Steel service shops and small fabricators cut profiles from full sheets and plates. They need a CNC plasma cutting gantry table that takes a whole 2 x 6 m plate in one setting, so that nobody has to turn or re-index it. It comes complete with its cutting source, controls and fume cleaning.

A hall crane lays the plate down, sometimes roughly. The air is full of sparks, iron dust and fume, and the concrete floor is not flat. Cut parts tip up and the torch will hit them; that must stop the job, not break the torch. An operator at either side of the bridge, or at the controls, must be able to stop everything, and releasing a stop must not restart the machine.

Power (380 V three-phase with neutral and earth, from a 40 A fused isolator) and air at 0.6 MPa both come from overhead. The torch is a 120 A machine torch with a 35 mm barrel.

The maker is a steel fabricator with a small machine shop. It will buy no moulds or press tools for this machine, and assembles it on the customer's floor.

| Need | Target or limit |
|---|---|
| Plate cut in one setting | 2 x 6 m |
| Plate load | 1,900 kg |
| Travel speed, both horizontal axes | 12 m/min |
| Torch height travel | at least 130 mm, at 25 mm/s |
| Load on the torch lift | 3 kg |
| Repeatability | within 0.5 mm |
| Floor space, moving parts included | 3.5 x 8.5 m |
| Mass in working order, without plate | 2,000 kg at most |
| Electrical load | 20 kW at most |
| Volume | 50 a year |

The designer's answer:

**What the brief asks of the structure**

The 1,900 kg load is a 2 x 6 m plate 20 mm thick (12 m² x 0.02 m x 7,850 kg/m³ = 1,884 kg). I estimate the moving bridge, with its cabinets, at 400 kg. At 12 m/min it carries 8 J into the end stops. Shared by two rubber buffers that give about 3 mm, that is 2,500 N each. I plan for 0.5 m/s² along the table.

**1. The bridge moves and the plate lies still**

A plate moving under a fixed bridge needs over 12 m of floor, and there are 8.5 m. An arm on one rail fits, but that rail must resist the whole tipping moment. I choose a bridge on two rails, 2,800 mm apart. The trucks leave 2,600 mm between them, and the carriage with its suction pipe sweeps 2,443 mm.

**2. A dry slat table on its own legs**

Water 100 mm deep over the 2.1 x 6.39 m bed weighs 1.34 t, which breaks the 2,000 kg limit. The table is therefore dry. It stands free inside the rail frame, so a dropped plate does not knock the rails. It sits 100 mm off centre. Its 21 feet have no levelling screws; on an uneven floor they need shims, which aren't in the model yet.

Seventy loose 55 x 4 mm slats stand at 90 mm pitch in notched bearers, with 8 mm of play at each end for heat and weld errors. Each inner bearer carries about a third of plate and slats, 1.2 N/mm, over 1,176 mm. That gives 207 N m, or 32 MPa in the 80 x 6 mm left under a notch. A plate landing end first puts a sixth of its weight at mid-span: 142 MPa. With only 50 mm under the notch that would be 362 MPa, past yield. But a load let go at once doubles the 142 to 284 MPa, past the 235 MPa yield too, so the bearers must be deeper.

**3. Rails that are aligned, not machined**

Profile guides would need a machined seat 7.3 m long. I use T75 guide rails on a welded frame of 180 x 100 x 5 mm tube, levelled on M16 screws. Clips hold each rail down at nine pads, and M6 jack screws push it straight. The longest gap between pads is 1,215 mm. A 1,500 N wheel load bends the rail 0.65 mm there, taken as a simple span; the rail is continuous, so it bends less. Height control has to follow this.

**4. One truck guides, the other floats**

The left truck has two pairs of cam followers on the rail's blade, one of each pair in an eccentric bush to take out play. The right truck has none: a beam 20 K warmer than the frame outgrows the 2.8 m gauge by 0.7 mm, and two guided trucks would fight over it. Its 38 mm wheels can wander on the 10 mm blade.

Every cabinet's centre lies within the 760 mm wheelbase; the fume filter's is 365 mm behind the beam's middle, against 380 mm to the wheels. Hooks 1.5 mm under the racks hold the bridge down if something snags. The racks are as long as the rails for this. Racks 1 m shorter would do for the pinions, but in the first and last 410 mm of travel only one of each truck's two hooks would be under its rack.

**5. Both trucks are driven, through sprung pinions**

With one driven side, accelerating the far 200 kg takes 100 N at a 2.8 m lever. That puts 480 N on side rollers 580 mm apart and twists the bridge. So each truck has a NEMA 34 stepper, a 5:1 reducer and a 20-tooth, module 2 pinion.

- Speed: 200 mm/s over 125.7 mm per pinion turn, times 5, is 477 rpm.
- Force: 1.3 N m x 5 / 0.02 m, less losses, is 300 N a side, or 600 N in all.
- Need: 400 kg x 0.5 m/s² = 200 N, plus about 100 N for rolling, scrapers and leads.

A fixed pinion would jam or rattle where the rail wanders. Each drive stands on a swing plate whose pivot lies on the rack's pitch line, so driving force does not swing it. A spring presses the teeth in with 235 N, which holds up to 235 / tan 20° = 650 N. A stalled motor can exceed that, so a keeper slot limits the pinion to 2.4 mm outward, less than the 4 mm working depth of the teeth.

**6. A plated box beam that carries the cabinets**

Cabinets on the floor would mean trailing every motor, signal and torch lead along 6 m. On the bridge, the supply and air come down one mast, and only the work and earth leads trail. The price is 130 kg more to move: 65 N of the 600.

The beam is 200 x 160 mm, of 4 mm plate, with I = 12.1 million mm⁴. With 155 kg at mid-span and its own 115 kg it sags about 0.4 mm, hand holes ignored. Bulkheads stiffen the trucks against sway along the beam.

The cross axis runs on two size 20 profile rails. These do need a true seat, so their pads are faced after the box is stress relieved. The drive is the same as on the trucks: 300 N for a carriage of about 25 kg.

**7. A lift that holds itself, and a torch that gives way**

A Tr12 x 2 screw at 750 rpm moves 25 mm/s. Its 3.3° lead angle holds the torch without a brake.

The torch slides 12 mm and tilts 5° in a polymer ball. Two springs (60 N) and its weight (17 N) seat it. Touching the plate lifts it off two switches, which marks the plate's height; a side blow tilts it off them and stops the job. The nozzle gives 365 mm x tan 5° = 32 mm, but from full speed the bridge needs 40 mm to stop at 0.5 m/s². After a blow the CNC must brake at 1 m/s²: 20 mm, and 400 N of the 600. At full float the springs and the weight push back with about 120 N, within the lift's 200 N.

**8. Leads, fume and stops**

Torch and carriage leads hang from rings on a rod over the beam; the trucks' motor and switch cables run inside the beam, where four covered hand holes reach them. A suction pipe travels beside the torch to a cartridge filter with a spark arrestor.

Three stop buttons, one on each truck and one on the console, act on two channels through a safety relay. Reset starts nothing.

**Making**

- Frame, table, trucks and beam: sawn tube and laser-cut S235, jig drilled and welded. No moulds or press tools.
- Cabinets: laser-cut, bent DC01 with clinch nuts.
- Pinions, wheels and axles: turned C45, ground where they fit; pinions and wheels are induction hardened.
- Lifter: 6061, with bearing and shaft seats cut in one set-up.
- Bought: rails, racks, guides, motors, reducers, bearings, torch, power modules, blower, CNC.

**Assembly and service**

1. Weld the frame, level it, lay and align the rails, fit the racks.
2. Build the table and drop in the slats.
3. Set the trucks on the rails and fit the hooks, then bolt on the beam. Dowel it once the bridge is square.
4. Fit guides, console, carriage, lifter and torch, then the other cabinets, cables and covers.
5. In service, slats lift out by hand, the filter cartridge comes out through its door, and the suction pipe unbolts to reach the guide block screws.

**Check against the brief**

| Target | Verdict |
|---|---|
| 2 x 6 m plate | Met by calculation, to be tested: 2,070 x 6,100 mm of the bed lies within the travel switches. A plate 70 mm askew over its length takes 2,000 + 70 = 2,070 mm by 6,000 + 70 / 3 = 6,023 mm; one laid further askew must be straightened |
| 1,900 kg | Met at rest: 32 MPa in the bearers, 142 MPa if set down gently end first. Missed for rough landings: 284 MPa against 235; to be tested once the bearers are deeper |
| 12 m/min | Met by calculation |
| 130 mm at 25 mm/s | Met: 147 mm between switches |
| 3 kg | Met: 30 N, plus about 20 N of slider and mount, against 200 N |
| 0.5 mm | To be tested; one full motor step is 0.13 mm |
| 3.5 x 8.5 m | Met: 3.01 x 7.39 m, or about 7.5 m with the trailing lead |
| 2,000 kg | Estimated 1,550 to 1,650 kg, plus the exhaust; to be weighed |
| 20 kW | Not shown yet: I cap the source's output at 16 kW (133 V at 120 A) in its control board. Then 16 + 0.75 + 0.6 + 0.15 = 17.5 kW, which draw 17.5 / 0.9 = 19.4 kW at a guessed 90% efficiency (29.5 A of the isolator's 40, at unity power factor). Under 87.5% the cap must come down. The source's full 18 kW would make the draw 21.7 kW. The draw is to be tested, and so is whether 133 V is enough to cut 20 mm plate at 120 A |
| Stops, no restart | Provided; to be tested |

Weak spots that stay open:

- A 6 m plate has only 100 mm of slack lengthwise, and a 7.2 m frame would leave it none. Its near edge must lie 290 to 390 mm in from the rim.
- The steppers run open loop, so lost steps show only at the next homing. Until then the 0.5 mm can be lost unseen; whether to add encoders is to be decided before release.
- Suction works above the plate; fume that goes through the cut escapes below, so the need for fume cleaning is missed. The bed needs a closed underside, exhausted in zones; airflow and filter are to be worked out, with 0.6 kW left for a larger blower if the 90% efficiency holds. The model that follows doesn't have this exhaust, and its release waits for it.
- Facing the 2.38 m guide pads needs a large planer-type mill, which a small machine shop lacks. An outside shop must be found for 50 beams a year.
- The drive box breathes through filter mats, but the plasma source's louvres are open to iron dust. They need mats too, and its cooling worked out with them.

design.py (build123d, millimetres) builds the pieces and their assembly, and ends with product, the parts list, where each made piece names the folder of its shop programs. Its other words: bodies: what moves as one, the first standing still; joins: how the copies of a body hold; joints: a tree, each at 0 in the pose drawn; stops: copies that meet at the end of a range; couples: gears, screws, belts and cables; springs: their two ends; cables: drawn only; order: each copy with the way it comes from, and how far; show: about six seconds of the product at work; stands: false if it is held, hung or bolted down; mounted: what a wall, door or bench holds; carries: the load of its use; yearly: how many are made in a year; spec: the ratings, loads, sizes and flows of such a product; drives: what moves each axis; tools: tool points with their payload; tolerances: datums, sizes and fits that matter, by piece. Part 1 of 4:

FILE: design.py
"""CNC plasma cutting gantry on rails, with a separate dry slat table of 2 x 6 m.

x runs along the beam (the machine's Y axis), y along the rails (its X axis), z upward.
"""

import math

from build123d import *


CLEAR = {3: 3.4, 4: 4.5, 5: 5.5, 6: 6.6, 8: 9, 10: 11, 12: 13.5}  # ISO 273 medium
WIDE = {4: 5.5, 6: 8}  # clearance across bends and welds
COUNTERBORE = {5: 11}  # with a washer
VENT, LEAD_IN, DOWEL_D = 7, 0.4, 8
CLINCH_D, CLINCH_M6_D, EARTH_STUD_D, RIVET_NUT_D = 5.4, 8.7, 6, 9  # holes for M4 and M6 clinch nuts, M6 clinch studs and M6 rivet nuts
SHEET, SKIN = 2, 1.2  # chassis and covers; each bends at a radius of its thickness


def corners(x, y, about=(0, 0)):
    return [(about[0] + i * x, about[1] + j * y) for i in (-1, 1) for j in (-1, 1)]


def row(count, pitch, middle=0):
    return [middle + (k - (count - 1) / 2) * pitch for k in range(count)]


def circle_of(count, d, start=45):
    return [(d / 2 * math.cos(a), d / 2 * math.sin(a)) for a in (math.radians(start + 360 * k / count) for k in range(count))]


# Rail frame
GAUGE, FRAME_L = 2800, 7300
SIDE_W, SIDE_H, SIDE_TOP, FRAME_WALL = 100, 180, 265, 5
SIDE_L = FRAME_L / 2  # two butt-welded lengths a side
CROSS = 100
FOOT_Y = [80 + 1725 * k for k in range(5)]
STUB, STUB_H, STUB_WALL = 80, 55, 5
FOOT_T, FLOOR_PAD_T, LEVEL_X = 15, 10, 72
LEVEL_SCREWS, LEVEL_SEAT_D, LEVEL_SEAT = [(-LEVEL_X, 0), (LEVEL_X, 0)], 17, 4  # the seats keep the frame from walking
ANCHOR_HOLES, FIXTURE_HOLES = corners(75, 68), [(0, -35), (0, 35)]
STOP_D, STOP_H, STOP_EDGE, STOP_HOLE = 60, 50, 3, 14
STOP_Y, BUFFER_X = 50, 86

# Rails: ISO 7465 T75/B
RAIL_W, RAIL_H, RAIL_FOOT, BLADE = 75, 62, 9, 10
END_RAIL_L = 1370
MID_RAIL_L = FRAME_L - 2 * END_RAIL_L
PAD_Y = [150, 1215, 1555, 2770, 3870, 4770, 5760, 6100, 7150]
PAD_W, PAD_L, PAD_T = 130, 100, 12
CLIP_X, CLIP_Y, CLIP_H, CLIP_L, CLIP_TOE, CLIP_HEEL = 49, -24, 16, 40, 21, 14
CLIP_STEP = 7
JACK_Y, JACK_Z, LUG_T = 28, PAD_T + RAIL_FOOT / 2, 8
SPLICE_HOLES = corners(24, 40)
RAIL_Z = SIDE_TOP + PAD_T
RAIL_TOP = RAIL_Z + RAIL_H
FLAG_T, FLAG_L, FLAG_LEAD = 12, 40, 15  # a switch trips FLAG_LEAD before the end of travel

# Racks and pinions: module 2, 20 degrees
MODULE, PRESSURE, TEETH, BACKLASH = 2, 20, 20, 0.1
PITCH, PINION_R = math.pi * MODULE, MODULE * TEETH / 2
RACK, X_RACK_TEETH, Y_RACK_TEETH = 20, 1160, 360  # each run of butted racks is one solid; the hooks need the x racks as long as the rails
RACK_LINE = RACK - MODULE
RACK_Z = 36  # over the rail's sole
X_RACK_HOLES, Y_RACK_HOLES = row(29, 250), row(10, 240)
Y_RACK_SCREW, Y_RACK_SEAT = 7.5, 8.5  # from its back and its sole

# Slat table
TABLE_X, TABLE_W, TABLE_Y, TABLE_TOP = -100, 2100, 565, RAIL_TOP
SLAT_PITCH, SLATS, SLAT_H, SLAT_T = 90, 70, 55, 4
SLAT_PLAY = 8  # at each end, for the welded rims and the heat
TABLE_L = (SLATS + 1) * SLAT_PITCH
TABLE_MID = TABLE_Y + TABLE_L / 2
RIM, RIM_T, RIM_END_L = 60, 6, 275  # a side is one stock length and two butt-welded ends
SIDE_RIM_L = TABLE_L + 2 * (RIM - RIM_END_L)
LEG, LEG_WALL, LEG_FOOT_T = 60, 4, 6
LEG_H = TABLE_TOP - RIM - LEG_FOOT_T
LEG_SPAN = TABLE_W / 2 + 20
LEG_PITCH, END_LEGS = 1176, row(2, TABLE_L + RIM / 2, TABLE_MID)
LEG_X, LEG_Y = row(3, LEG_SPAN, TABLE_X), [END_LEGS[0] + LEG_PITCH * k for k in range(5)]
LEG_Y += [(LEG_Y[-1] + END_LEGS[1]) / 2, END_LEGS[1]]
BEARER_X = [TABLE_X + x for x in (-950, -330, 330, 950)]
BEARER_H, BEARER_T, NOTCH_H, NOTCH_W = 110, 6, 30, 4.6
BEARER_Z = TABLE_TOP - SLAT_H + NOTCH_H - BEARER_H
WORK_T = 2

# End truck: from the rail's top under its middle, +x outboard
BRIDGE_Y = 5920
X_RANGE = [-5350, 810]  # 5 short of the end stops; the torch covers 6,115 of the bed, whose first 275 only support the plate
TRUCK_L, TRUCK_W, TRUCK_H, TRUCK_WALL = 940, 200, 450, 5
TRUCK_IN = TRUCK_W - 2 * TRUCK_WALL
SKIRT, SHOULDER, CREST = -15, 270, 255
DECK_Z, DECK_T, NOSE_T, TOP_T = 4, 8, 15, 12
DECK_TOP = DECK_Z + DECK_T
BULKHEAD_Y, BULKHEAD_HOLE, BULKHEAD_HOLE_Z = -190, (130, 100), 125
WHEEL_D, WHEEL_W, WHEEL_Y, AXLE_D = 100, 38, 380, 20
WHEEL_BEARING = (20, 28.6, 47, 14)  # 6204: bore, inner ring, outside, width
SPACER_D, SPACER_L = 25, TRUCK_IN / 2 - WHEEL_BEARING[3] - 0.5
ROLLER_D, ROLLER_Y, ECCENTRIC, BUSH_D = 26, 290, 1, 16  # KR26 cam followers
ROLLER_X = (BLADE + ROLLER_D) / 2
HOME_AT, HOME_Z, SENSE_GAP = (-56, 200), -17, 2
BUFFER_Z, BUFFER_L = -35, 15
COVER_LOW, COVER_SCREW_X, COVER_SCREW_Z, COVER_SCREW_Y = 40, 60, 55, 232
SCRAPER_HOLES = [(-20, 24), (20, 24)]
HOOK_T, HOOK_GAP, HOOK_TOE, HOOK_HOLES = 10, 1.5, 6.5, [(48, 21), (76, 21)]
BEAM_BOLTS, BEAM_DOWELS = corners(60, 135), [(0, -135), (0, 135)]
SLOPE = math.degrees(math.atan2(TRUCK_H - SHOULDER, TRUCK_L / 2 - CREST))
ON_SLOPE = Pos(0, (TRUCK_L / 2 + CREST) / 2, (SHOULDER + TRUCK_H) / 2) * Rot(-SLOPE, 0, 0)
BUTTON_HOLE = 22.5  # IEC 60947-5-1, 22 mm

# Sprung drive: from the pinion's axis on the deck's top, +x away from the rack
PINION_X = BLADE / 2 + RACK_LINE + PINION_R
PINION_Z, PINION_W, PINION_L, HUB_D, SET_SCREW_Z = -46, 18, 50, 32, 32
OUTPUT_D, OUTPUT_L, KEY, KEY_L, KEY_Z, KEYWAY = 16, 40, 5, 28, -14, 10.3  # DIN 6885
SWING_T, SWING, KEEPER_SLACK = 8, 1.5, 3  # the pinion follows its rack 1.8 inward and 2.4 outward, and cannot leave its teeth
PIVOT, KEEPER = (-PINION_R, -90), (-PINION_R, 62)
PIVOT_D, PIVOT_L, PIVOT_HEAD = 14, SWING_T + 0.2, 3
SPRING_X, SPRING_Z, SPRING_L, SPRING_FREE = -85, 20, 42, 56  # presses the pinion in with 235 N
SPRING_D, SPRING_WIRE, SPRING_COILS = 20, 3, 7
SPRING_LUG_T, SPRING_LUG_HOLE, ANCHOR_Y = 10, 12.5, -128
REDUCER_PILOT, REDUCER_HOLES, REDUCER_L = 60, circle_of(4, 70), 95
GUARD_GAP, CROSS_GUARD_T = 3, 3
MOTOR, MOTOR_L, MOTOR_PILOT, MOTOR_SHAFT, MOTOR_HOLES = 86, 80, 73, 14, corners(34.8, 34.8)  # NEMA 34

# Beam: from its middle
BEAM_L, BEAM_W, BEAM_H, BEAM_WALL, BEAM_FOOT_T = 3000, 200, 160, 4, 10
BEAM_LOW = RAIL_TOP + TRUCK_H + BEAM_FOOT_T
BEAM_Z = BEAM_LOW + BEAM_H / 2
BEAM_IN_W, BEAM_IN_H = BEAM_W - 2 * BEAM_WALL, BEAM_H - 2 * BEAM_WALL
RIB_X, RIB_TAB, RIB_WINDOW = row(4, 700), 40, (150, 116)
HATCH_X, HATCH, HATCH_SCREWS = [-850, -100, 875, 1180], (140, 120), corners(80, 70)  # hand holes in the underside
STRIP_W, STRIP_T, DATUM_H = 30, 10, 2
GUIDE_L, GUIDE_W, GUIDE_H, GUIDE_SEAT, GUIDE_Z = 2380, 20, 17.5, 9, 50  # HGR20
GUIDE_HOLES = row(40, 60)
BLOCK_W, BLOCK_H, BLOCK_X, BLOCK_HOLES, BLOCK_THREAD = 44, 30, 90, corners(18, 16), 6  # HGH20CA
Y_PINION = (20, 30)  # from the torch along the beam, and from the beam's middle
Y_RACK_BACK = Y_PINION[1] + PINION_R + RACK_LINE
GLAND_D, MAST_WAY, GRIP_L, MAST_LANE = 25, 48, 30, 10
MAINS_D, AIR_D = 20, 12  # H07RN-F 5G6, and the air hose
TOP_GLANDS = {"motor": (-800, -64), "lifter": (-750, -64), "arc": (-130, -64), "filter": (560, -64)}
EARTH_STUDS = {"beam": (510, -58), "bed": (-1240, -60), "box": (-140, -40), "source": (215, 20), "filter": (190, -60), "console": (-60, 100)}
LOW_GLANDS = {"power": (420, 0), "air": (480, 30)}
PORT_W, PORT_H, PORT_Z, PORT_GAP = 170, 40, 110, 10
ARM, ARM_WALL, ARM_L = 30, 3, 530
MAST_X, MAST_Y, MAST_H, MAST_KINK, MAST_TIP = 1355, -64, 1020, 40, 170
POST_X, POST, POST_H = -885, 40, 825
BRACE_X, BRACE_LEAN = -680, 6
BOOM_X, BOOM_L, PEG_D, PEG_L = -660, 800, 20, 170
ROD_D, RING_X = 12, [-230, -80, 170]
ROD_START = BOOM_X + BOOM_L / 2 - 100
ROD_L = MAST_X - LEG / 2 - ROD_START

# Carriage and lifter: from the beam's far face at its mid height, in line with the torch
TORCH_X, TORCH_Y, TORCH_TIP, TORCH_D, TORCH_L = 920, 170, -445, 35, 430
Y_RANGE = [TABLE_X - TABLE_W / 2 - TORCH_X, TABLE_X + TABLE_W / 2 - TORCH_X]
Z_RANGE = [-100, 50]  # to 5 under the slat tops, for a bed that is not flat; on a plate the torch floats up and stops the lift
CARRIAGE_W, CARRIAGE_T, CARRIAGE_LOW, CARRIAGE_DECK = 260, 12, -150, 138
BLOCK_SEAT_W, BLOCK_SEAT = 50, 1
CARRIAGE_Y = STRIP_T + BLOCK_H - BLOCK_SEAT
Y_STOP = TABLE_W / 2 + CARRIAGE_W / 2 + BUFFER_L + 3
Y_HOME_AT = (-122, -122)
LIFTER_Y = CARRIAGE_Y + CARRIAGE_T
LIFTER_W, BACK_T, END_T, END_DEPTH = 100, 8, 12, 55
LIFTER_LOW, LIFTER_HIGH = -225, 15
LIFTER_MID, LIFTER_IN = (LIFTER_LOW + LIFTER_HIGH) / 2, LIFTER_HIGH - LIFTER_LOW
LIFTER_HOLES, LIFTER_DOWELS = corners(20, 60, (0, -70)), [(0, z) for z in row(2, 120, -70)]
DECK_SCREWS = [(x, CARRIAGE_Y + CARRIAGE_T / 2) for x in row(4, 70, -10)]
END_SCREW_X, END_BACK, END_COVER_Y, END_RELIEF = 19, 28, 10, 19
SCREW_Y = LIFTER_Y + BACK_T + END_BACK
SHAFT_D, SHAFT_X, SHAFT_SEAT = 12, 32, 5
SHAFTS = [(-SHAFT_X, 0), (SHAFT_X, 0)]
SCREW_BEARING = (8, 12.5, 22, 7)  # 608
SCREW_D, SCREW_LEAD, NUT_D, NUT_HOLES = 12, 2, 18, [(0, -14), (0, 14)]  # Tr12 x 2
LIMIT_AT, SMALL_SWITCH_D = (24, 18), 8
SLIDER_Z, SLIDER_W, SLIDER_H, SLIDER_BACK, SLIDER_FRONT = -80, 94, 60, 20, 30
BALL_BUSH_D, BALL_BUSH_L, BALL_BUSH_SHOULDER = 21, 57, 16  # LM12LUU
SHUTTER_W, SHUTTER_GAP, SHUTTER_SCREWS = 56, 0.8, [(-12, 22), (12, 22)]
SCREW_SEAT = SCREW_BEARING[2] - 0.02  # N7
MOTOR_POST_H, MOTOR_PLATE_T, LIFT_MOTOR_HOLES = 34, 4, circle_of(4, 31)
COUPLING_Z, COUPLING_SCREWS = 5, (6, 19)
PIPE_AT, PIPE_D, PIPE_LOW, PIPE_L = (135, 170), 120, -400, 620
PIPE_BRACKET_Z, PIPE_BRACKET_T = (76, 120), 6
PIPE_FOOT, PIPE_FOOT_AT, PIPE_FOOT_T, PIPE_SCREWS = (104, 58), (76, 101), 8, corners(11, 17, (44, 101))

# Floating torch mount: from the torch's axis at the slider's mid height
# The torch slides and tilts in a ball. Its weight and two springs seat its plate on the bracket with 77 N;
# it lifts off when the nozzle touches the work, or is pushed aside with 10 to 13 N, and two switches report that.
BRACKET, BRACKET_T, BRACKET_NECK, BRACKET_R = (120, 88), 24, 42, 8
TONGUE, TONGUE_FIT, BRACKET_SCREWS, BRACKET_SCREW_SEAT = 2, 0.04, [(-15, 0), (15, 0)], 6
BRACKET_BACK = TORCH_Y - SCREW_Y - SLIDER_FRONT + TONGUE
SWIVEL_D, SWIVEL_W, BALL_D, BALL_W = 55, 20, 47, 25  # ISO 12240-1 series E, size 35
SWIVEL_SEAT, SWIVEL_SHOULDER = SWIVEL_D - 0.04, 50
LAND_W, LAND_H = 8, 1.5
BRACKET_FACE = BRACKET_T / 2 - LAND_H
FLOAT, TILT, FLOAT_T, FLOAT_BORE, FLOAT_HOLE = 12, 5, 6, 46, 14
FLOAT_POSTS, FLOAT_STEM_D, FLOAT_GUIDE_D, FLOAT_HEAD_D, FLOAT_HEAD = [(-48, 0), (48, 0)], 8, 16, 21, 3
FLOAT_SPRING_D, FLOAT_WIRE, FLOAT_COILS, FLOAT_SPRING_L, FLOAT_FREE = 20, 1.6, 6, 30, 47  # 30 N each
FLOAT_STEM_L, FLOAT_POST_L = LAND_H + FLOAT_T + FLOAT, LAND_H + FLOAT_T + FLOAT_SPRING_L + FLOAT_HEAD
TORCH_SWITCHES = [(-44, -24), (44, 24)]
HOLDER_H, HOLDER_W, HOLDER_DEPTH, CLAMP_GAP = 24, 64, 32, 1
HOLDER_SCREWS, CLAMP_SCREWS = [(-17, -25), (17, -25)], [(-24, 0), (24, 0)]
CAP_T, CAP_DEPTH = 17, HOLDER_DEPTH

# Cabinets: length, width and height of the chassis, from the middle of its underside
LIP, LIP_SCREW = 25, 16
SOURCE, SOURCE_AT, SOURCE_BOLTS = (550, 300, 455), (-500, 5655), corners(200, 120)
SOURCE_SEAM = 300
SOURCE_LID_SCREWS = [(x, SOURCE_SEAM + 12) for x in row(3, 225)]
HANDLE_X, HANDLE_SPAN = 170, 120
FAN_AT, FAN, FAN_HOLES = (0, 200), 150, corners(62, 62)
SOURCE_GLANDS, BREAKER_AT = [(100, 70), (100, 360)], (-50, 70)
REGULATOR_AT, AIR_HOLE = (-60, 350), 14
SOCKETS, SOCKET_D = [(80, 80), (-60, 80)], 22
DIAL_AT = (0, 350)
DIVIDER, DIVIDER_AT, DIVIDER_HOLES = (130, 60), (-100, -105), corners(60, 25)
DRIVE_BOX, DRIVE_BOX_X, DRIVE_BOX_BOLTS = (420, 310, 180), 845, corners(170, 109, (0, -29))
BOX_FAN_AT, BOX_OUTLET_AT, BOX_FAN, GRILLE, GRILLE_T, GRILLE_HOLES = (-20, 100), (120, 110), 80, 106, 12, corners(47, 47)
DRIVE_BOX_Y = BRIDGE_Y - BEAM_W / 2 - PORT_GAP - DRIVE_BOX[0] / 2
CONSOLE, CONSOLE_X, PEDESTAL_Y, CONSOLE_BACK, FLANGE_T = (390, 320, 180), 1270, 50, 75, 6
CONSOLE_BOLTS = corners(52, 52)
CNC_AT, CNC_BODY, CNC_HOLES = (60, 0), (160, 230), corners(88, 123)
STOP_AT, RESET_AT = (-110, 80), (-110, 0)
THC_AT = (-50, 90)
RELAY_BOARD, RELAY_AT, RELAY_HOLES = (170, 90), (10, 0), corners(80, 40) + corners(27, 40)
RELAY_TERMINALS = {"supply": (-72, -28), "height": (-29, -28), "cnc": (24, -28), "contactor": (-5, -28), "torch": (66, -28),
                   "left stop": (-62, 28), "right stop": (-34, 28), "console stop": (-6, 28), "reset": (54, 28),
                   "safety inputs": (26, 28), "safety output": (-50, -28)}
SAFETY_RELAY, SAFETY_AT = (124, 23, 98), (-90, -120)
DIVIDER_TERMINALS = {"work": (-50, 16), "electrode": (-50, -8), "out": (59, 4)}
BOARD_T, STANDOFF_D, STANDOFF_H, SOCKET_H = 1.6, 4.2, 10, 10
FILTER, FILTER_AT, FILTER_BOLTS = (470, 500, 930), (395, 5555), corners(170, 150)
PARTITION_Z, BLOWER_HOLES, CARTRIDGE_HOLES = 375, corners(150, 150), [(-152, 0), (152, 0)]
DOOR, DOOR_Z, FAN_PANEL, FAN_PANEL_Z = (420, 530), 650, (440, 190), 110
HINGE_Z, DOOR_SCREWS, DOOR_PULL = (-150, 110), [(200, -200), (200, 200)], (165, -180)
HINGE_HOLES, DOOR_GAP, SEAL_T = corners(11, 18), 4, 6
DOORWAY, SEAL_W, DOOR_POST_D, PARTITION_T = (356, 496), 15, 7.1, 6
DOOR_FACE = DOOR_GAP + SHEET
FAN_PANEL_SCREWS = corners(208, 83)
INLET_HOLES, HOSE_D, HOSE_L, HOSE_LEAN, ELBOW_Z = circle_of(4, 176), 140, 520, 11, 70
ARRESTOR_D, ARRESTOR_H, ARRESTOR_HOLES = 200, 90, corners(105, 105)
FILTER_GLAND, HOOD_AT = (165, 450), (-150, 850)

# Units that stand on two screwed ears: length over the ears, width, height, places
EAR_T, EAR = 3, 6
UNITS = {
    "Inverter stack": (260, 110, 300, [(30, 0)]),
    "Main transformer": (130, 100, 140, [(-175, 10)]),
    "Output reactor": (120, 70, 110, [(-60, 100)]),
    "Arc starter": (110, 50, 60, [(70, 105)]),
    "Air valve": (100, 40, 75, [(110, -100)]),
    "Pilot resistor": (110, 30, 35, [(188, 92)]),
    "Stepper driver": (151, 52, 97, [(105, y) for y in row(3, 72, -28)]),
    "Motor supply": (235, 50, 115, [(62, 115)]),
    "Main contactor": (110, 45, 107, [(-125, 5)]),
    "Contactor": (90, 45, 86, [(-20, 50)]),
    "Control supply": (100, 36, 82, [(-120, 115)]),
    "Mains filter": (90, 40, 45, [(-115, 58)]),
    "Terminal block": (110, 45, 50, [(-120, -85)]),
}

# Features that many pieces share

UP, DOWN = Rot(0, 0, 0), Rot(180, 0, 0)
PLUS_X, MINUS_X, PLUS_Y, MINUS_Y = Rot(0, 90, 0), Rot(0, -90, 0), Rot(-90, 0, 0), Rot(90, 0, 0)
HALF_TURN = Rot(0, 0, 180)
ON_BASE = (Align.CENTER, Align.CENTER, Align.MIN)
CUT = Mode.SUBTRACT
MIDDLE = [(0, 0)]


def block(x0, x1, y0, y1, z0, z1, mode=Mode.ADD):
    with Locations((x0, y0, z0)):
        Box(x1 - x0, y1 - y0, z1 - z0, align=Align.MIN, mode=mode)


def boss(d, start, end, spots=MIDDLE, axis="Z", mode=Mode.ADD):
    """Cylinders along an axis; spots are the other two coordinates, in the order x, y, z."""
    places = [{"X": Pos(start, u, v) * PLUS_X, "Y": Pos(u, start, v) * PLUS_Y, "Z": Pos(u, v, start)}[axis] for u, v in spots]
    with Locations(*places):
        Cylinder(d / 2, end - start, align=ON_BASE, mode=mode)


def holes(d, start, end, spots=MIDDLE, axis="Z"):
    boss(d, start, end, spots, axis, CUT)


def pierce(d, spots=MIDDLE):
    with Locations(*spots):
        Circle(d / 2, mode=CUT)


def window(w, h, r, spots=MIDDLE):
    with Locations(*spots):
        RectangleRounded(w, h, r, mode=CUT)


def outline(*points, mode=Mode.ADD):
    turning = sum(a[0] * b[1] - a[1] * b[0] for a, b in zip(points, points[1:] + points[:1]))
    Polygon(*(points if turning > 0 else points[::-1]), align=None, mode=mode)


def shifted(spots, by):
    return [(u + by[0], v + by[1]) for u, v in spots]


def turned(*profile):
    """Revolves (radius, z) points about z."""
    with BuildSketch(Plane.XZ) as half:
        outline(*profile)
    revolve(half.sketch, Axis.Z)


def tube_section(w, h, wall):
    with BuildSketch() as section:
        RectangleRounded(w, h, 2 * wall)
        RectangleRounded(w - 2 * wall, h - 2 * wall, wall, mode=CUT)
    return section.sketch


def folded(points, t):
    """Section of a bent sheet; the points run anticlockwise round its outside."""
    outer = [Vector(p) for p in points]
    normals = [Vector(0, 0, 1).cross(b - a).normalized() for a, b in zip(outer, outer[1:])]
    pairs = zip(normals[:1] + normals, normals + normals[-1:])
    inner = [p + (m + n) * (t / (1 + m.dot(n))) for p, (m, n) in zip(outer, pairs)]
    with BuildSketch() as section:
        outline(*[(p.X, p.Y) for p in outer + inner[::-1]])
        for bends, radius in ((inner[1:-1], t), (outer[1:-1], 2 * t)):
            fillet([v for v in section.vertices() if any((Vector(v) - p).length < 0.001 for p in bends)], radius)
    return section.sketch


def hexagon(flats, z0, z1, mode=Mode.ADD):
    with BuildSketch(Plane.XY.offset(z0)) as section:
        RegularPolygon(flats / 2, 6, major_radius=False)
    extrude(section.sketch, z1 - z0, mode=mode)


# Standard parts

CAP_HEAD = {3: (5.5, 2.5), 4: (7, 3), 5: (8.5, 4), 6: (10, 5), 8: (13, 6), 10: (16, 8), 12: (18, 10)}  # across, key
HEX_HEAD = {6: (10, 4), 8: (13, 5.3), 16: (24, 10)}  # flats, height


def make_cap_screw(d, length):
    with BuildPart() as screw:
        boss(d, -length, 0)
        boss(CAP_HEAD[d][0], 0, d)
        hexagon(CAP_HEAD[d][1], d / 2, d, CUT)
    return screw.part


def make_clamp_screw():
    # Screw and captive washer are one solid
    with BuildPart() as screw:
        with Locations((0, 0, 1)):
            add(make_cap_screw(5, 30))
        boss(10, 0, 1)
    return screw.part


def make_hex_bolt(d, length):
    with BuildPart() as bolt:
        boss(d, -length, 0)
        hexagon(HEX_HEAD[d][0], 0, HEX_HEAD[d][1])
    return bolt.part


def make_button_screw(d, length):
    with BuildPart() as screw:
        turned((0, -length), (d / 2, -length), (d / 2, 0), (0.875 * d, 0), (0.875 * d, 0.1 * d), (0.75 * d, 0.3 * d), (0.4 * d, 0.55 * d), (0, 0.55 * d))
        hexagon(0.625 * d, 0.22 * d, 0.55 * d, CUT)
    return screw.part


def make_set_screw(d, length):
    with BuildPart() as screw:
        turned((0, -length), (d / 2 - 0.5, -length), (d / 2, 0.5 - length), (d / 2, 0), (0, 0))
        hexagon(d / 2, -2.3, 0, CUT)
    return screw.part


def make_nut(d, flats, height):
    with BuildPart() as nut:
        hexagon(flats, 0, height)
        holes(d, 0, height)
    return nut.part


def make_ring(bore, outside, height):
    with BuildPart() as ring:
        boss(outside, 0, height)
        holes(bore, 0, height)
    return ring.part


def make_clinch_nut(d, shank, body, height):
    with BuildPart() as nut:
        turned((d / 2, -0.9), (shank / 2, -0.9), (shank / 2, 0), (body / 2, 0), (body / 2, height), (d / 2, height))
    return nut.part


def make_rivet_nut():
    """As set in a shelf arm: flush on top, bulged under the wall."""
    with BuildPart() as nut:
        boss(RIVET_NUT_D, -12, 0)
        boss(RIVET_NUT_D + 2, -ARM_WALL - 1.5, -ARM_WALL)
        holes(6, -12, 0)
        holes(7, -5, 0)
    return nut.part


def make_earth_stud():
    # The flush heads of clinch studs and standoffs are left out
    with BuildPart() as stud:
        boss(EARTH_STUD_D, 0, 16)
    return stud.part


RING_TERMINAL_END = (-22, 0, 4)


def make_ring_terminal():
    with BuildPart() as lug:
        boss(12, 0, 1)
        block(-14, 0, -3, 3, 0, 1)
        boss(7, RING_TERMINAL_END[0], -10, [RING_TERMINAL_END[1:]], "X")
        holes(6.4, 0, 1)
    return lug.part


def make_inner_ring(bearing):
    # Balls and seals are part of the outer ring
    return make_ring(bearing[0], bearing[1], bearing[3])


def make_outer_ring(bearing):
    return make_ring(bearing[1] + 0.1, bearing[2], bearing[3])


def make_circlip(bore, outside, t):
    with BuildPart() as clip:
        boss(outside, 0, t)
        holes(bore, 0, t)
        block(0, outside, -outside / 10, outside / 10, 0, t, CUT)
    return clip.part


def make_dowel():
    with BuildPart() as pin:
        boss(DOWEL_D, 0, 20)
        chamfer(pin.edges().filter_by(GeomType.CIRCLE), 0.8)
    return pin.part


# Rail frame


def make_side_beam():
    with BuildPart() as beam:
        extrude(Plane.XZ * tube_section(SIDE_W, SIDE_H, FRAME_WALL), SIDE_L / 2, both=True)
    return beam.part


def make_cross_member():
    with BuildPart() as member:
        extrude(Plane.YZ * tube_section(CROSS, CROSS, FRAME_WALL), (GAUGE - SIDE_W) / 2, both=True)
        holes(VENT, -CROSS / 2, 0)  # weld vent
    return member.part


def make_stub():
    with BuildPart() as stub:
        extrude(tube_section(STUB, STUB, STUB_WALL), STUB_H)
    return stub.part


def make_foot_plate():
    with BuildPart() as plate:
        with BuildSketch():
            RectangleRounded(195, 100, 8)
            pierce(16, LEVEL_SCREWS)
            pierce(20)
        extrude(amount=FOOT_T)
    return plate.part


def make_floor_pad():
    with BuildPart() as pad:
        with BuildSketch():
            RectangleRounded(200, 180, 8)
            pierce(CLEAR[12], ANCHOR_HOLES)
            pierce(CLEAR[6], FIXTURE_HOLES)
        extrude(amount=FLOOR_PAD_T)
        holes(LEVEL_SEAT_D, FLOOR_PAD_T - LEVEL_SEAT, FLOOR_PAD_T, LEVEL_SCREWS)
    return pad.part


def make_rail_pad():
    with BuildPart() as pad:
        Box(PAD_W, PAD_L, PAD_T, align=ON_BASE)
        holes(8, 0, PAD_T, [(-CLIP_X, CLIP_Y), (CLIP_X, CLIP_Y)])
    return pad.part


def make_jack_lug():
    with BuildPart() as lug:
        block(0, LUG_T, -12, 12, 0, PAD_T + 14)
        holes(6, 0, LUG_T, [(0, JACK_Z)], "X")
    return lug.part


def make_rail_clip():
    """A lever: the bolt pulls between the heel on the pad and the toe on the rail's foot."""
    with BuildPart() as clip:
        block(-CLIP_TOE, CLIP_HEEL, -CLIP_L / 2, CLIP_L / 2, 0, CLIP_H)
        block(-CLIP_TOE, CLIP_STEP, -CLIP_L / 2, CLIP_L / 2, 0, RAIL_FOOT, CUT)
        holes(CLEAR[8], 0, CLIP_H)
    return clip.part


def make_splice_plate():
    with BuildPart() as plate:
        with BuildSketch():
            RectangleRounded(RAIL_W, 140, 4)
            pierce(8, SPLICE_HOLES)
        extrude(amount=PAD_T)
    return plate.part


def make_rail(start, length):
    middle = start + length / 2
    rack_screws = [(FRAME_L / 2 + y - middle, RACK_Z) for y in X_RACK_HOLES]
    splice_screws = [(x, y + dy - middle) for y in (END_RAIL_L, FRAME_L - END_RAIL_L) for x, dy in SPLICE_HOLES]
    with BuildPart() as rail:
        with BuildSketch(Plane.XZ) as section:
            Rectangle(RAIL_W, RAIL_FOOT, align=(Align.CENTER, Align.MIN))
            Rectangle(BLADE, RAIL_H, align=(Align.CENTER, Align.MIN))
            fillet(section.vertices().group_by(Axis.Y)[1].sort_by(Axis.X)[1:3], 4)
        extrude(amount=length / 2, both=True)
        holes(7, -BLADE, BLADE, [s for s in rack_screws if abs(s[0]) < length / 2], "X")
        holes(CLEAR[8], 0, RAIL_FOOT, [s for s in splice_screws if abs(s[1]) < length / 2])
    return rail.part


def rack_section(teeth):
    """Back on x = 0, teeth toward +x, half a gap at each end."""
    lean, root = math.tan(math.radians(PRESSURE)), RACK - 2.25 * MODULE
    tip, foot = PITCH / 4 - MODULE * lean, PITCH / 4 + 1.25 * MODULE * lean
    end = teeth * PITCH / 2
    flanks = [p for y in row(teeth, PITCH) for p in ((root, y - foot), (RACK, y - tip), (RACK, y + tip), (root, y + foot))]
    with BuildSketch() as section:
        outline((0, -end), (root, -end), *flanks, (root, end), (0, end))
    return section.sketch


def make_x_rack():
    with BuildPart() as rack:
        extrude(rack_section(X_RACK_TEETH), RACK / 2, both=True)
        holes(6, 0, 12, [(y, 0) for y in X_RACK_HOLES], "X")
    return rack.part


def make_end_stop():
    with BuildPart() as stop:
        boss(STOP_D, 0, STOP_H)
        chamfer(stop.edges().sort_by(Axis.Z)[-1], STOP_EDGE)
        holes(STOP_HOLE, 0, STOP_H)
    return stop.part


def make_flag(height):
    with BuildPart() as flag:
        Box(FLAG_T, FLAG_L, height, align=ON_BASE)
    return flag.part


X_FLAG_H = 90
Y_FLAG_H = CARRIAGE_DECK - DECK_TOP + HOME_Z - SENSE_GAP - BEAM_H / 2


def make_x_flag():
    return make_flag(X_FLAG_H)


def make_y_flag():
    return make_flag(Y_FLAG_H)


# Slat table


def make_rim(length):
    """Angle along y, heel on the axis, flange toward +x."""
    with BuildPart() as rim:
        with BuildSketch(Plane.XZ):
            outline((0, 0), (RIM, 0), (RIM, RIM_T), (RIM_T, RIM_T), (RIM_T, RIM), (0, RIM))
        extrude(amount=length / 2, both=True)
    return rim.part


def make_side_rim():
    return make_rim(SIDE_RIM_L)


def make_rim_end():
    return make_rim(RIM_END_L)


def make_end_rim():
    return make_rim(TABLE_W)


def make_table_leg():
    with BuildPart() as leg:
        extrude(tube_section(LEG, LEG, LEG_WALL), LEG_H)
    return leg.part


def make_table_foot():
    with BuildPart() as foot:
        with BuildSketch():
            RectangleRounded(80, 130, 6)
            pierce(CLEAR[10], [(0, y) for y in row(3, 48)])  # two anchors and the leg's vent
        extrude(amount=LEG_FOOT_T)
    return foot.part


def make_table_tie():
    with BuildPart() as tie:
        extrude(Plane.YZ * tube_section(LEG, LEG, LEG_WALL), (LEG_SPAN - LEG) / 2, both=True)
        holes(VENT, -LEG / 2, 0)  # weld vent
    return tie.part


def make_slat_bearer():
    with BuildPart() as bearer:
        with BuildSketch(Plane.YZ):
            Rectangle(TABLE_L / 2, BEARER_H, align=Align.MIN)
            with Locations(*[((k + 1) * SLAT_PITCH, BEARER_H) for k in range(SLATS // 2)]):
                Rectangle(NOTCH_W, 2 * NOTCH_H, mode=CUT)
        extrude(amount=BEARER_T / 2, both=True)
    return bearer.part


def make_slat():
    with BuildPart() as slat:
        Box(TABLE_W - 2 * SLAT_PLAY, SLAT_T, SLAT_H, align=ON_BASE)
    return slat.part


def make_earth_tab():
    with BuildPart() as tab:
        block(0, 70, -20, 20, 0, EARTH_T)
        holes(8, 0, EARTH_T, [(x, 0) for x in EARTH_X])
    return tab.part


def make_cable_lug():
    with BuildPart() as lug:
        block(-10, 10, -10, 22, 0, 4)
        boss(14, 22, 50, [(0, 7)], "Y")
        block(-5, 5, 18, 26, 0, 7)
        holes(8.4, 0, 4)
    return lug.part


EARTH_X, EARTH_Z, EARTH_T = (25, 55), 120, 8

# Cut sheets on the slats: place, outline, and round cuts (d, x, y); where they lie on each other they are trimmed
DISC_AT, DISC_D, RING_W = (-465, 1380), 1030, 65
WORK = {
    "Skeleton sheet": ((-1090, 2370), [(40, 0), (130, 0), (470, 260), (1380, 330), (1300, 1650), (-30, 1780)], [(470, 300, 20), (690, 1080, 1890)]),
    "Notched sheet": ((-660, 2100), [(0, 20), (400, 0), (430, 260), (520, 260), (590, 500), (80, 500)], []),
    "Long offcut": ((-385, 130), [(0, 360), (320, 350), (320, 0), (430, 0), (460, 940), (590, 935), (610, 1420), (0, 1420)], [(DISC_D + 6, -80, 1250)]),
    "Angle offcut": ((200, 1610), [(0, 0), (115, 0), (135, 660), (990, 690), (1000, 800), (5, 775)], []),
    "Pierced strip": ((460, 960), [(0, 710), (490, 0), (690, 130), (190, 840)], [(190, 160 + 122 * k, 680 - 175 * k) for k in range(4)]),
    "Pierced sheet": ((350, 2825), [(0, 0), (330, 0), (390, 640), (20, 970)], [(270, 165, 180)]),
    "Fresh sheet": ((55, 4930), [(0, 0), (640, 80), (930, 420), (930, 1370), (20, 1190)], []),
    "Wide blank": ((-1140, 6340), [(0, 0), (1215, 0), (1215, 760), (0, 760)], []),  # both blanks end short of the frame
    "Narrow blank": ((200, 6340), [(0, 0), (900, 0), (900, 760), (0, 760)], []),
}
SMALL_RINGS, SMALL_RING_D = [(-10, 4260), (900, 4690)], 600
OFFCUT_AT, OFFCUT_D = (695, 2670), 219


def make_work(name):
    _, points, cuts = WORK[name]
    with BuildPart() as sheet:
        with BuildSketch():
            outline(*points)
            for d, x, y in cuts:
                pierce(d, [(x, y)])
        extrude(amount=WORK_T)
    return sheet.part


def make_disc(d):
    with BuildPart() as disc:
        boss(d, 0, WORK_T)
    return disc.part


def make_large_disc():
    return make_disc(DISC_D - 2 * RING_W - 6)


def make_small_disc():
    return make_disc(SMALL_RING_D - 3 * RING_W)


def make_large_ring():
    return make_ring(DISC_D - 2 * RING_W, DISC_D, WORK_T)


def make_pipe_offcut():
    return make_ring(OFFCUT_D - 12, OFFCUT_D, 125)


def make_small_ring():
    return make_ring(SMALL_RING_D - 2 * RING_W, SMALL_RING_D, WORK_T)


# End truck


def make_truck_side():
    end = TRUCK_L / 2
    with BuildPart() as side:
        with BuildSketch(Plane.YZ) as profile:
            outline((-end, SKIRT), (end, SKIRT), (end, SHOULDER), (CREST, TRUCK_H), (-CREST, TRUCK_H), (-end, SHOULDER))
            fillet(profile.vertices(), 5)
            pierce(AXLE_D, [(-WHEEL_Y, WHEEL_D / 2), (WHEEL_Y, WHEEL_D / 2)])
        extrude(amount=TRUCK_WALL / 2, both=True)
    return side.part


BUSH_SEATS = [(x, y + dy) for y in (-ROLLER_Y, ROLLER_Y) for x, dy in ((ROLLER_X, 0), (-ROLLER_X, -ECCENTRIC))]


def make_truck_deck():
    with BuildPart() as deck:
        with BuildSketch():
            Rectangle(TRUCK_IN, TRUCK_L - 2 * NOSE_T)
            window(WHEEL_W + 8, 80, 5, [(0, -WHEEL_Y), (0, WHEEL_Y)])
            window(74, 72, 8, [(PINION_X + 3, 0)])
            pierce(BUSH_D, BUSH_SEATS)
            pierce(8, shifted([PIVOT, KEEPER], (PINION_X, 0)))
            pierce(12, [HOME_AT])
        extrude(amount=DECK_T)
    return deck.part


def make_truck_nose():
    """Its legs reach down beside the rail, to the height of the end stops."""
    half, leg, low = TRUCK_IN / 2, BUFFER_X - 9, BUFFER_Z - 10
    with BuildPart() as nose:
        with BuildSketch(Plane.XZ):
            outline((-half, low), (-leg, low), (-leg, DECK_Z), (leg, DECK_Z), (leg, low), (half, low), (half, 70), (-half, 70))
            pierce(4, SCRAPER_HOLES + [(-COVER_SCREW_X, COVER_SCREW_Z), (COVER_SCREW_X, COVER_SCREW_Z)])
            pierce(6, [(-BUFFER_X, BUFFER_Z), (BUFFER_X, BUFFER_Z)])
            pierce(8, HOOK_HOLES + [(-x, z) for x, z in HOOK_HOLES])
        extrude(amount=NOSE_T)
    return nose.part


def make_truck_bulkhead():
    """Ties deck, sides and top together against sway along the beam."""
    with BuildPart() as bulkhead:
        with BuildSketch(Plane.XZ):
            with Locations((0, DECK_TOP)):
                Rectangle(TRUCK_IN, TRUCK_H - TOP_T - DECK_TOP, align=(Align.CENTER, Align.MIN))
            window(*BULKHEAD_HOLE, 25, [(0, BULKHEAD_HOLE_Z)])
        extrude(amount=TRUCK_WALL / 2, both=True)
    return bulkhead.part


def make_hold_down_hook():
    """Its toe runs under the rack, and catches there before the side rollers can leave the rail."""
    toe, throat = RACK_Z - RACK / 2 - RAIL_H - HOOK_GAP, BLADE / 2 + RACK + GUARD_GAP
    sole = toe - HOOK_TOE
    with BuildPart() as hook:
        with BuildSketch(Plane.XZ) as profile:
            outline((12, sole), (39, sole), (39, toe), (50, toe), (90, 6), (90, 36), (34, 36), (34, -15), (throat, -21), (throat, toe), (12, toe))
            fillet(profile.vertices(), 1.5)
            pierce(CLEAR[8], HOOK_HOLES)
        extrude(amount=HOOK_T / 2, both=True)
    return hook.part


def make_truck_top():
    with BuildPart() as top:
        with BuildSketch():
            Rectangle(TRUCK_IN, 2 * CREST - 10)
            window(130, 200, 15)
            pierce(12, BEAM_BOLTS)
            pierce(DOWEL_D, BEAM_DOWELS)
            pierce(4, corners(COVER_SCREW_X, COVER_SCREW_Y))
        extrude(amount=TOP_T)
    return top.part


def make_truck_cover(button=False):
    front, top = TRUCK_L / 2 + SKIN, TRUCK_H + SKIN
    knee = SHOULDER + SKIN * math.tan(math.radians(90 - SLOPE) / 2)
    brow = CREST + SKIN * math.tan(math.radians(SLOPE) / 2)
    with BuildPart() as cover:
        extrude(Plane.YZ * folded([(front, COVER_LOW), (front, knee), (brow, top), (COVER_SCREW_Y - 12, top)], SKIN), TRUCK_W / 2, both=True)
        holes(WIDE[4], TRUCK_L / 2, front, [(-COVER_SCREW_X, COVER_SCREW_Z), (COVER_SCREW_X, COVER_SCREW_Z)], "Y")
        holes(WIDE[4], TRUCK_H, top, [(-COVER_SCREW_X, COVER_SCREW_Y), (COVER_SCREW_X, COVER_SCREW_Y)])
        if button:
            with Locations(ON_SLOPE):
                Cylinder(BUTTON_HOLE / 2, 10, mode=CUT)
    return cover.part


def make_button_cover():
    return make_truck_cover(button=True)


def make_scraper():
    with BuildPart() as scraper:
        with BuildSketch(Plane.XZ):
            with Locations((0, 11)):
                RectangleRounded(64, 46, 3)
            with Locations((0, 0.5)):
                Rectangle(BLADE + 3, 20, align=(Align.CENTER, Align.MAX), mode=CUT)
            pierce(WIDE[4], SCRAPER_HOLES)
        extrude(amount=-SHEET)
    return scraper.part


WHEEL_SEAT = WHEEL_BEARING[2] - 0.02  # N7
WHEEL_SHOULDER_D, WHEEL_GROOVE_D, WHEEL_GROOVE_W = 41, 49.5, 2  # for a DIN 472 ring
AXLE_THREAD, AXLE_FIT = 22, 0.02


def make_wheel():
    width = WHEEL_BEARING[3]
    with BuildPart() as wheel:
        Cylinder(WHEEL_D / 2, WHEEL_W)
        holes(WHEEL_SEAT, -width, WHEEL_W / 2)
        ends = wheel.edges().filter_by(GeomType.CIRCLE).group_by(Axis.Z)
        chamfer(ends[0] + ends[-1], 1)
        holes(WHEEL_SHOULDER_D, -WHEEL_W / 2, 0)
        holes(WHEEL_GROOVE_D, width, width + WHEEL_GROOVE_W)
    return wheel.part


def make_axle():
    with BuildPart() as axle:
        Cylinder((AXLE_D - AXLE_FIT) / 2, TRUCK_W)
        chamfer(axle.edges().filter_by(GeomType.CIRCLE), 0.5)
        holes(8, -TRUCK_W / 2, AXLE_THREAD - TRUCK_W / 2)
        holes(8, TRUCK_W / 2 - AXLE_THREAD, TRUCK_W / 2)
    return axle.part


def make_axle_spacer():
    return make_ring(SPACER_D - 2 * SHEET, SPACER_D, SPACER_L)


BUSH_FLATS, BUSH_HEAD, BUSH_FIT, STUD_D = 22, 8, 0.04, 10
BUSH_L = BUSH_HEAD + DECK_T - 1


def make_roller_bush(offset=0):
    with BuildPart() as bush:
        boss(BUSH_D - BUSH_FIT, BUSH_HEAD, BUSH_L)
        chamfer(bush.edges().sort_by(Axis.Z)[-1], 0.5)
        hexagon(BUSH_FLATS, 0, BUSH_HEAD)
        holes(STUD_D, 0, BUSH_L, [(0, offset)])
    return bush.part


def make_eccentric_bush():
    return make_roller_bush(ECCENTRIC)


def make_roller_stud():
    with BuildPart() as stud:
        turned((0, -13.6), (10, -13.6), (10, -12.6), (7, -12.6), (7, -1), (10, -1), (10, 0), (STUD_D / 2, 0), (STUD_D / 2, 24), (0, 24))
    return stud.part


def make_side_roller():
    return make_ring(14.06, ROLLER_D, 11.4)


def make_buffer():
    with BuildPart() as buffer:
        boss(25, 0, BUFFER_L)
        fillet(buffer.edges().sort_by(Axis.Z)[-1], 2)
        boss(6, -10, 0)
    return buffer.part


SWITCH_L = 45


def make_proximity_switch(d=12, plug=8):
    with BuildPart() as switch:
        boss(d, 0, SWITCH_L - 5)
        boss(plug, SWITCH_L - 5, SWITCH_L)
    return switch.part


def make_stop_button():
    with BuildPart() as button:
        turned((0, -45), (10, -45), (10, -16), (11, -16), (11, 0), (15, 0), (15, 10), (9, 10), (9, 18), (20, 18), (20, 25), (14, 31), (0, 32))
    return button.part


def make_reset_button():
    with BuildPart() as button:
        turned((0, -45), (10, -45), (10, -16), (11, -16), (11, 0), (15, 0), (15, 10), (11, 10), (11, 13), (0, 13))
    return button.part


# Sprung drive


def make_swing_plate():
    reach = KEEPER[1] - PIVOT[1]
    throw = reach * math.sin(math.radians(SWING))
    with BuildPart() as plate:
        with BuildSketch() as profile:
            outline((-104, -110), (0, -110), (42, -45), (42, 45), (10, 82), (-44, 82), (-44, -68), (-104, -68))
            fillet(profile.vertices(), 8)
            pierce(REDUCER_PILOT)
            pierce(CLEAR[6], REDUCER_HOLES)
            pierce(PIVOT_D, [PIVOT])
            with Locations((KEEPER[0] + (KEEPER_SLACK - throw) / 2, KEEPER[1])):
                SlotOverall(PIVOT_D + throw + KEEPER_SLACK, PIVOT_D + 2, mode=CUT)
        extrude(amount=SWING_T)
    return plate.part


def make_spring_lug():
    with BuildPart() as lug:
        Box(30, SPRING_LUG_T, SPRING_Z - SWING_T + 14, align=ON_BASE)
        holes(SPRING_LUG_HOLE, -SPRING_LUG_T, SPRING_LUG_T, [(0, SPRING_Z - SWING_T)], "Y")
    return lug.part


def make_anchor_lug():
    with BuildPart() as lug:
        Box(30, SPRING_LUG_T, SPRING_Z + 14, align=ON_BASE)
        holes(10, -SPRING_LUG_T, SPRING_LUG_T, [(0, SPRING_Z)], "Y")
    return lug.part


PIVOT_FIT, PIVOT_FLANGE, PIVOT_BORE = 0.05, 24, 8.2


def make_pivot_bush():
    with BuildPart() as bush:
        boss(PIVOT_D - PIVOT_FIT, 0, PIVOT_L)
        chamfer(bush.edges().sort_by(Axis.Z)[0], 0.5)
        boss(PIVOT_FLANGE, PIVOT_L, PIVOT_L + PIVOT_HEAD)
        holes(PIVOT_BORE, 0, PIVOT_L + PIVOT_HEAD)
    return bush.part


def make_mesh_spring():
    return make_ring(SPRING_D - 2 * SPRING_WIRE, SPRING_D, SPRING_L)


def make_pinion():
    angle = math.radians(PRESSURE)
    base, root, tip = PINION_R * math.cos(angle), PINION_R - 1.25 * MODULE, PINION_R + MODULE
    at_base = (PITCH / 2 - BACKLASH) / (2 * PINION_R) + math.tan(angle) - angle

    def flank(tooth, side, r):
        roll = math.acos(min(base / r, 1))
        a = 2 * math.pi * tooth / TEETH + side * (at_base - math.tan(roll) + roll)
        return r * math.cos(a), r * math.sin(a)

    radii = [base + (tip - base) * (k / 4) ** 2 for k in range(5)]
    with BuildPart() as pinion:
        with BuildSketch():
            with BuildLine():
                for k in range(TEETH):
                    for side in (-1, 1):
                        Line(flank(k, side, root), flank(k, side, base))
                        Spline(*[flank(k, side, r) for r in radii])
                    RadiusArc(flank(k, -1, tip), flank(k, 1, tip), -tip)
                    RadiusArc(flank(k, 1, root), flank(k + 1, -1, root), -root)
            make_face()
        extrude(amount=PINION_W, dir=(0, 0, 1))
        boss(HUB_D, PINION_W, PINION_L)
        holes(OUTPUT_D, 0, PINION_L)
        chamfer(pinion.edges().group_by(Axis.Z)[-1], 0.5)
        block(0, KEYWAY, -KEY / 2, KEY / 2, 0, PINION_L, CUT)
        holes(5, KEYWAY, HUB_D, [(0, SET_SCREW_Z)], "X")
    return pinion.part


def make_pinion_guard():
    """A pan under the truck's deck, open toward the rack, with a wing over it at each end."""
    low, top, half = DECK_TOP + PINION_Z - GUARD_GAP - 1, DECK_Z - 2, 42
    mouth, back = BLADE / 2 + RACK + GUARD_GAP, TRUCK_IN / 2
    with BuildPart() as guard:
        extrude(Plane.YZ.offset(mouth) * folded([(-half, top), (-half, low), (half, low), (half, top)], SHEET), back - mouth - 7)
        extrude(Plane.XZ * folded([(mouth, low), (back, low), (back, top)], SHEET), half - 5, both=True)
        for y in (-half, half - SHEET):
            block(BLADE / 2 + GUARD_GAP, mouth, y, y + SHEET, RACK_Z + RACK / 2 - RAIL_H + GUARD_GAP, top)
    return guard.part


def key_section():
    with BuildSketch(Plane.YZ.offset(OUTPUT_D / 2 - 3)) as section:
        with Locations((0, KEY_Z)):
            SlotOverall(KEY_L, KEY, rotation=90)
    return section.sketch


def make_key():
    with BuildPart() as key:
        extrude(key_section(), KEY)
    return key.part


def make_reducer_housing():
    with BuildPart() as housing:
        boss(REDUCER_PILOT - 0.03, -3, 0)
        boss(80, 0, 60)
        with BuildSketch(Plane.XY.offset(60)):
            RectangleRounded(MOTOR, MOTOR, 6)
        extrude(amount=REDUCER_L - 60)
        holes(25.06, -3, 22)
        holes(64, 22, 56)
        holes(40, 56, REDUCER_L)
        holes(MOTOR_PILOT + 0.04, REDUCER_L - 3, REDUCER_L)
        holes(6, 0, 15, REDUCER_HOLES)
        holes(5, REDUCER_L - 12, REDUCER_L, MOTOR_HOLES)
    return housing.part


def make_reducer_output():
    """Shaft, planet carrier and three planets."""
    with BuildPart() as output:
        boss(OUTPUT_D - 0.02, SWING_T - OUTPUT_L, SWING_T)
        chamfer(output.edges().sort_by(Axis.Z)[0], 0.5)
        boss(25, PINION_Z + PINION_L, SWING_T + 22.1)
        boss(60, SWING_T + 22.1, SWING_T + 38)
        boss(23, SWING_T + 38, SWING_T + 55.9, circle_of(3, 39.5))
        extrude(key_section(), KEY, mode=CUT)
    return output.part


def make_reducer_input():
    """Sun wheel with the clamp hub for the motor's shaft."""
    with BuildPart() as sun:
        boss(16, 38.2, 57)
        boss(39.9, 57, 66)
        boss(32, 66, 88)
        holes(MOTOR_SHAFT, 62, 88)
        block(0, 16, -0.5, 0.5, 68, 88, CUT)
    return sun.part


def make_stepper_stator():
    with BuildPart() as stator:
        with BuildSketch():
            RectangleRounded(MOTOR, MOTOR, 6)
            pierce(CLEAR[5], MOTOR_HOLES)
        extrude(amount=MOTOR_L)
        with BuildSketch(Plane.XY.offset(8)):
            with Locations(*corners(MOTOR / 2, MOTOR / 2)):
                RectangleRounded(30, 30, 6)
        extrude(amount=MOTOR_L, mode=CUT)
        boss(MOTOR_PILOT, -2, 0)
        block(-12, 12, -9, 9, MOTOR_L, MOTOR_L + 12)  # keyed four-pole socket
        holes(MOTOR_SHAFT + 0.06, -2, MOTOR_L - 4)
        holes(52, 12, MOTOR_L - 14)
    return stator.part


def make_stepper_rotor():
    with BuildPart() as rotor:
        boss(MOTOR_SHAFT, -32, MOTOR_L - 5)
        boss(51.4, 12.1, MOTOR_L - 14.1)
    return rotor.part

# Beam


def make_beam_flange(glands, ways, hatches=()):
    with BuildPart() as flange:
        with BuildSketch():
            Rectangle(BEAM_L, BEAM_W)
            with Locations(*[(x, 0) for x in RIB_X]):
                Rectangle(BEAM_WALL + 0.4, RIB_TAB + 0.4, mode=CUT)
            pierce(GLAND_D, list(glands.values()))
            for d, spot in ways:
                pierce(d, [spot])
            for x in hatches:
                window(*HATCH, 25, [(x, 0)])
                pierce(4, shifted(HATCH_SCREWS, (x, 0)))
        extrude(amount=BEAM_WALL)
    return flange.part


def make_beam_top():
    return make_beam_flange(TOP_GLANDS, [(MAST_WAY, (MAST_X, MAST_Y)), (60, (CONSOLE_X, PEDESTAL_Y)), (EARTH_STUD_D, EARTH_STUDS["beam"])])


def make_beam_bottom():
    return make_beam_flange(LOW_GLANDS, [(130, (x, 0)) for x in row(2, GAUGE)] + [(EARTH_STUD_D, EARTH_STUDS["bed"])], HATCH_X)


def make_hatch_cover():
    with BuildPart() as cover:
        with BuildSketch():
            RectangleRounded(HATCH[0] + 40, HATCH[1] + 40, 8)
            pierce(CLEAR[4], HATCH_SCREWS)
        extrude(amount=SHEET)
    return cover.part


def make_beam_web(port=False):
    with BuildPart() as web:
        with BuildSketch(Plane.XZ):
            Rectangle(BEAM_L, BEAM_IN_H)
            if port:
                with Locations((DRIVE_BOX_X, PORT_Z - BEAM_H / 2)):
                    SlotOverall(PORT_W, PORT_H, mode=CUT)
        extrude(amount=BEAM_WALL / 2, both=True)
    return web.part


def make_port_web():
    return make_beam_web(port=True)


def make_beam_rib():
    with BuildPart() as rib:
        with BuildSketch(Plane.YZ):
            Rectangle(BEAM_IN_W, BEAM_IN_H)
            Rectangle(RIB_TAB, BEAM_H - 2)
            window(*RIB_WINDOW, 20)
        extrude(amount=BEAM_WALL / 2, both=True)
    return rib.part


def make_edge_guard():
    """A rubber channel on the sill of a rib's window, where the cables lie."""
    half, slot = RIB_WINDOW[0] / 2 - 20, BEAM_WALL / 2
    with BuildPart() as guard:
        block(-slot - 2, slot + 2, -half, half, -10, 3)
        block(-slot, slot, -half, half, -10, 0, CUT)
    return guard.part


def make_beam_end():
    with BuildPart() as end:
        Box(BEAM_WALL, BEAM_IN_W, BEAM_IN_H)
    return end.part


def make_beam_foot():
    with BuildPart() as foot:
        with BuildSketch():
            RectangleRounded(TRUCK_W, 320, 6)
            pierce(140)
            pierce(CLEAR[12], BEAM_BOLTS)
            pierce(DOWEL_D, BEAM_DOWELS)
        extrude(amount=BEAM_FOOT_T)
    return foot.part


def make_strip(length, screws):
    with BuildPart() as strip:
        Box(length, STRIP_W, STRIP_T, align=ON_BASE)
        holes(5, 0, STRIP_T, screws)
    return strip.part


def make_guide_pad():
    """The rail is pushed against its datum edge."""
    with BuildPart() as pad:
        add(make_strip(GUIDE_L, [(x, 0) for x in GUIDE_HOLES]))
        block(-GUIDE_L / 2, GUIDE_L / 2, GUIDE_W / 2, STRIP_W / 2, STRIP_T, STRIP_T + DATUM_H)
    return pad.part


def make_rack_pad():
    return make_strip(2270, [(x, -Y_RACK_SCREW) for x in Y_RACK_HOLES])


def make_guide_rail():
    screws = [(x, 0) for x in GUIDE_HOLES]
    with BuildPart() as rail:
        Box(GUIDE_L, GUIDE_W, GUIDE_H, align=ON_BASE)
        holes(5, -GUIDE_L / 2, GUIDE_L / 2, [(y, 11) for y in row(2, GUIDE_W)], "X")
        holes(6, 0, GUIDE_H, screws)
        holes(9.5, GUIDE_SEAT, GUIDE_H, screws)
    return rail.part


def make_guide_block():
    with BuildPart() as runner:
        block(-25, 25, -BLOCK_W / 2, BLOCK_W / 2, 4.6, BLOCK_H)
        block(-38.5, 38.5, -21, 21, 5, BLOCK_H - 1)
        block(-39, 39, -GUIDE_W / 2 - 0.04, GUIDE_W / 2 + 0.04, 0, GUIDE_H + 0.04, CUT)
        boss(4.92, -38.5, 38.5, [(y, 11) for y in row(2, GUIDE_W)], "X")
        holes(5, BLOCK_H - BLOCK_THREAD, BLOCK_H, BLOCK_HOLES)
    return runner.part


def make_y_rack():
    screws = [(Y_RACK_SCREW, y) for y in Y_RACK_HOLES]
    with BuildPart() as rack:
        extrude(rack_section(Y_RACK_TEETH), RACK)
        holes(6, 0, RACK, screws)
        holes(9.5, Y_RACK_SEAT, RACK, screws)
    return rack.part


def make_stop_block():
    with BuildPart() as stop:
        block(-5, 5, 0, 60, -20, 20)
        holes(6, -5, 5, [(CARRIAGE_Y + CARRIAGE_T / 2, 0)], "X")
    return stop.part


def make_shelf_arm(front, screws, d=RIVET_NUT_D, low=0):
    """Along y from its free end, which stands at front; screws are given in the machine's y."""
    with BuildPart() as arm:
        extrude(Plane.XZ * tube_section(ARM, ARM, ARM_WALL), -ARM_L)
        holes(d, low, ARM, [(0, y - front) for y in screws])
    return arm.part


SHORT_REACH, LONG_REACH = 5480, 5380


def make_source_arm():
    return make_shelf_arm(SHORT_REACH, {SOURCE_AT[1] + y for _, y in SOURCE_BOLTS})


def make_filter_arm():
    return make_shelf_arm(LONG_REACH, {FILTER_AT[1] + y for _, y in FILTER_BOLTS}, WIDE[6], -ARM)


def make_box_arm():
    return make_shelf_arm(LONG_REACH, {DRIVE_BOX_Y + x for x, _ in DRIVE_BOX_BOLTS})


def make_mitred_tube(length):
    with BuildPart() as tube:
        extrude(tube_section(LEG, LEG, LEG_WALL), length + LEG)
        split(bisect_by=Plane(Pos(0, 0, length) * Rot(0, MAST_KINK / 2, 0)), keep=Keep.BOTTOM)
    return tube.part


def make_mast():
    return make_mitred_tube(MAST_H)


def make_mast_tip():
    return make_mitred_tube(MAST_TIP)


def make_festoon_post():
    with BuildPart() as post:
        extrude(tube_section(POST, POST, ARM_WALL), POST_H)
        holes(VENT, 0, POST, [(0, 30)], "Y")  # weld vent
    return post.part


def make_festoon_brace():
    with BuildPart() as brace:
        extrude(tube_section(ARM, ARM, ARM_WALL), POST_H, both=True)
        with Locations(Rot(0, BRACE_LEAN, 0)):
            Box(POST_H, POST_H, POST_H, mode=Mode.INTERSECT)
        holes(VENT, 0, ARM, [(0, 30 - POST_H / 2)], "Y")  # weld vent
    return brace.part


def make_festoon_boom():
    with BuildPart() as boom:
        extrude(Plane.YZ * tube_section(ARM, ARM, ARM_WALL), BOOM_L / 2, both=True)
    return boom.part


def make_cable_peg():
    with BuildPart() as peg:
        boss(PEG_D, 0, PEG_L)
    return peg.part


def make_festoon_rod():
    with BuildPart() as rod:
        boss(ROD_D, 0, ROD_L)
    return rod.part


HANGER_R, HANGER_WIRE = 40, 4


def make_festoon_ring():
    with BuildPart() as ring:
        Torus(HANGER_R, HANGER_WIRE / 2)
    return ring.part


def make_gland():
    # The rubber insert, with one hole or two to suit its cables, is left out
    with BuildPart() as gland:
        turned((0, -10), (GLAND_D / 2, -10), (GLAND_D / 2, 0), (14, 0), (14, 22), (11, 28), (0, 28))
        hexagon(30, 0, 5)
        hexagon(30, 9, 20)
        holes(17, -10, 28)
    return gland.part
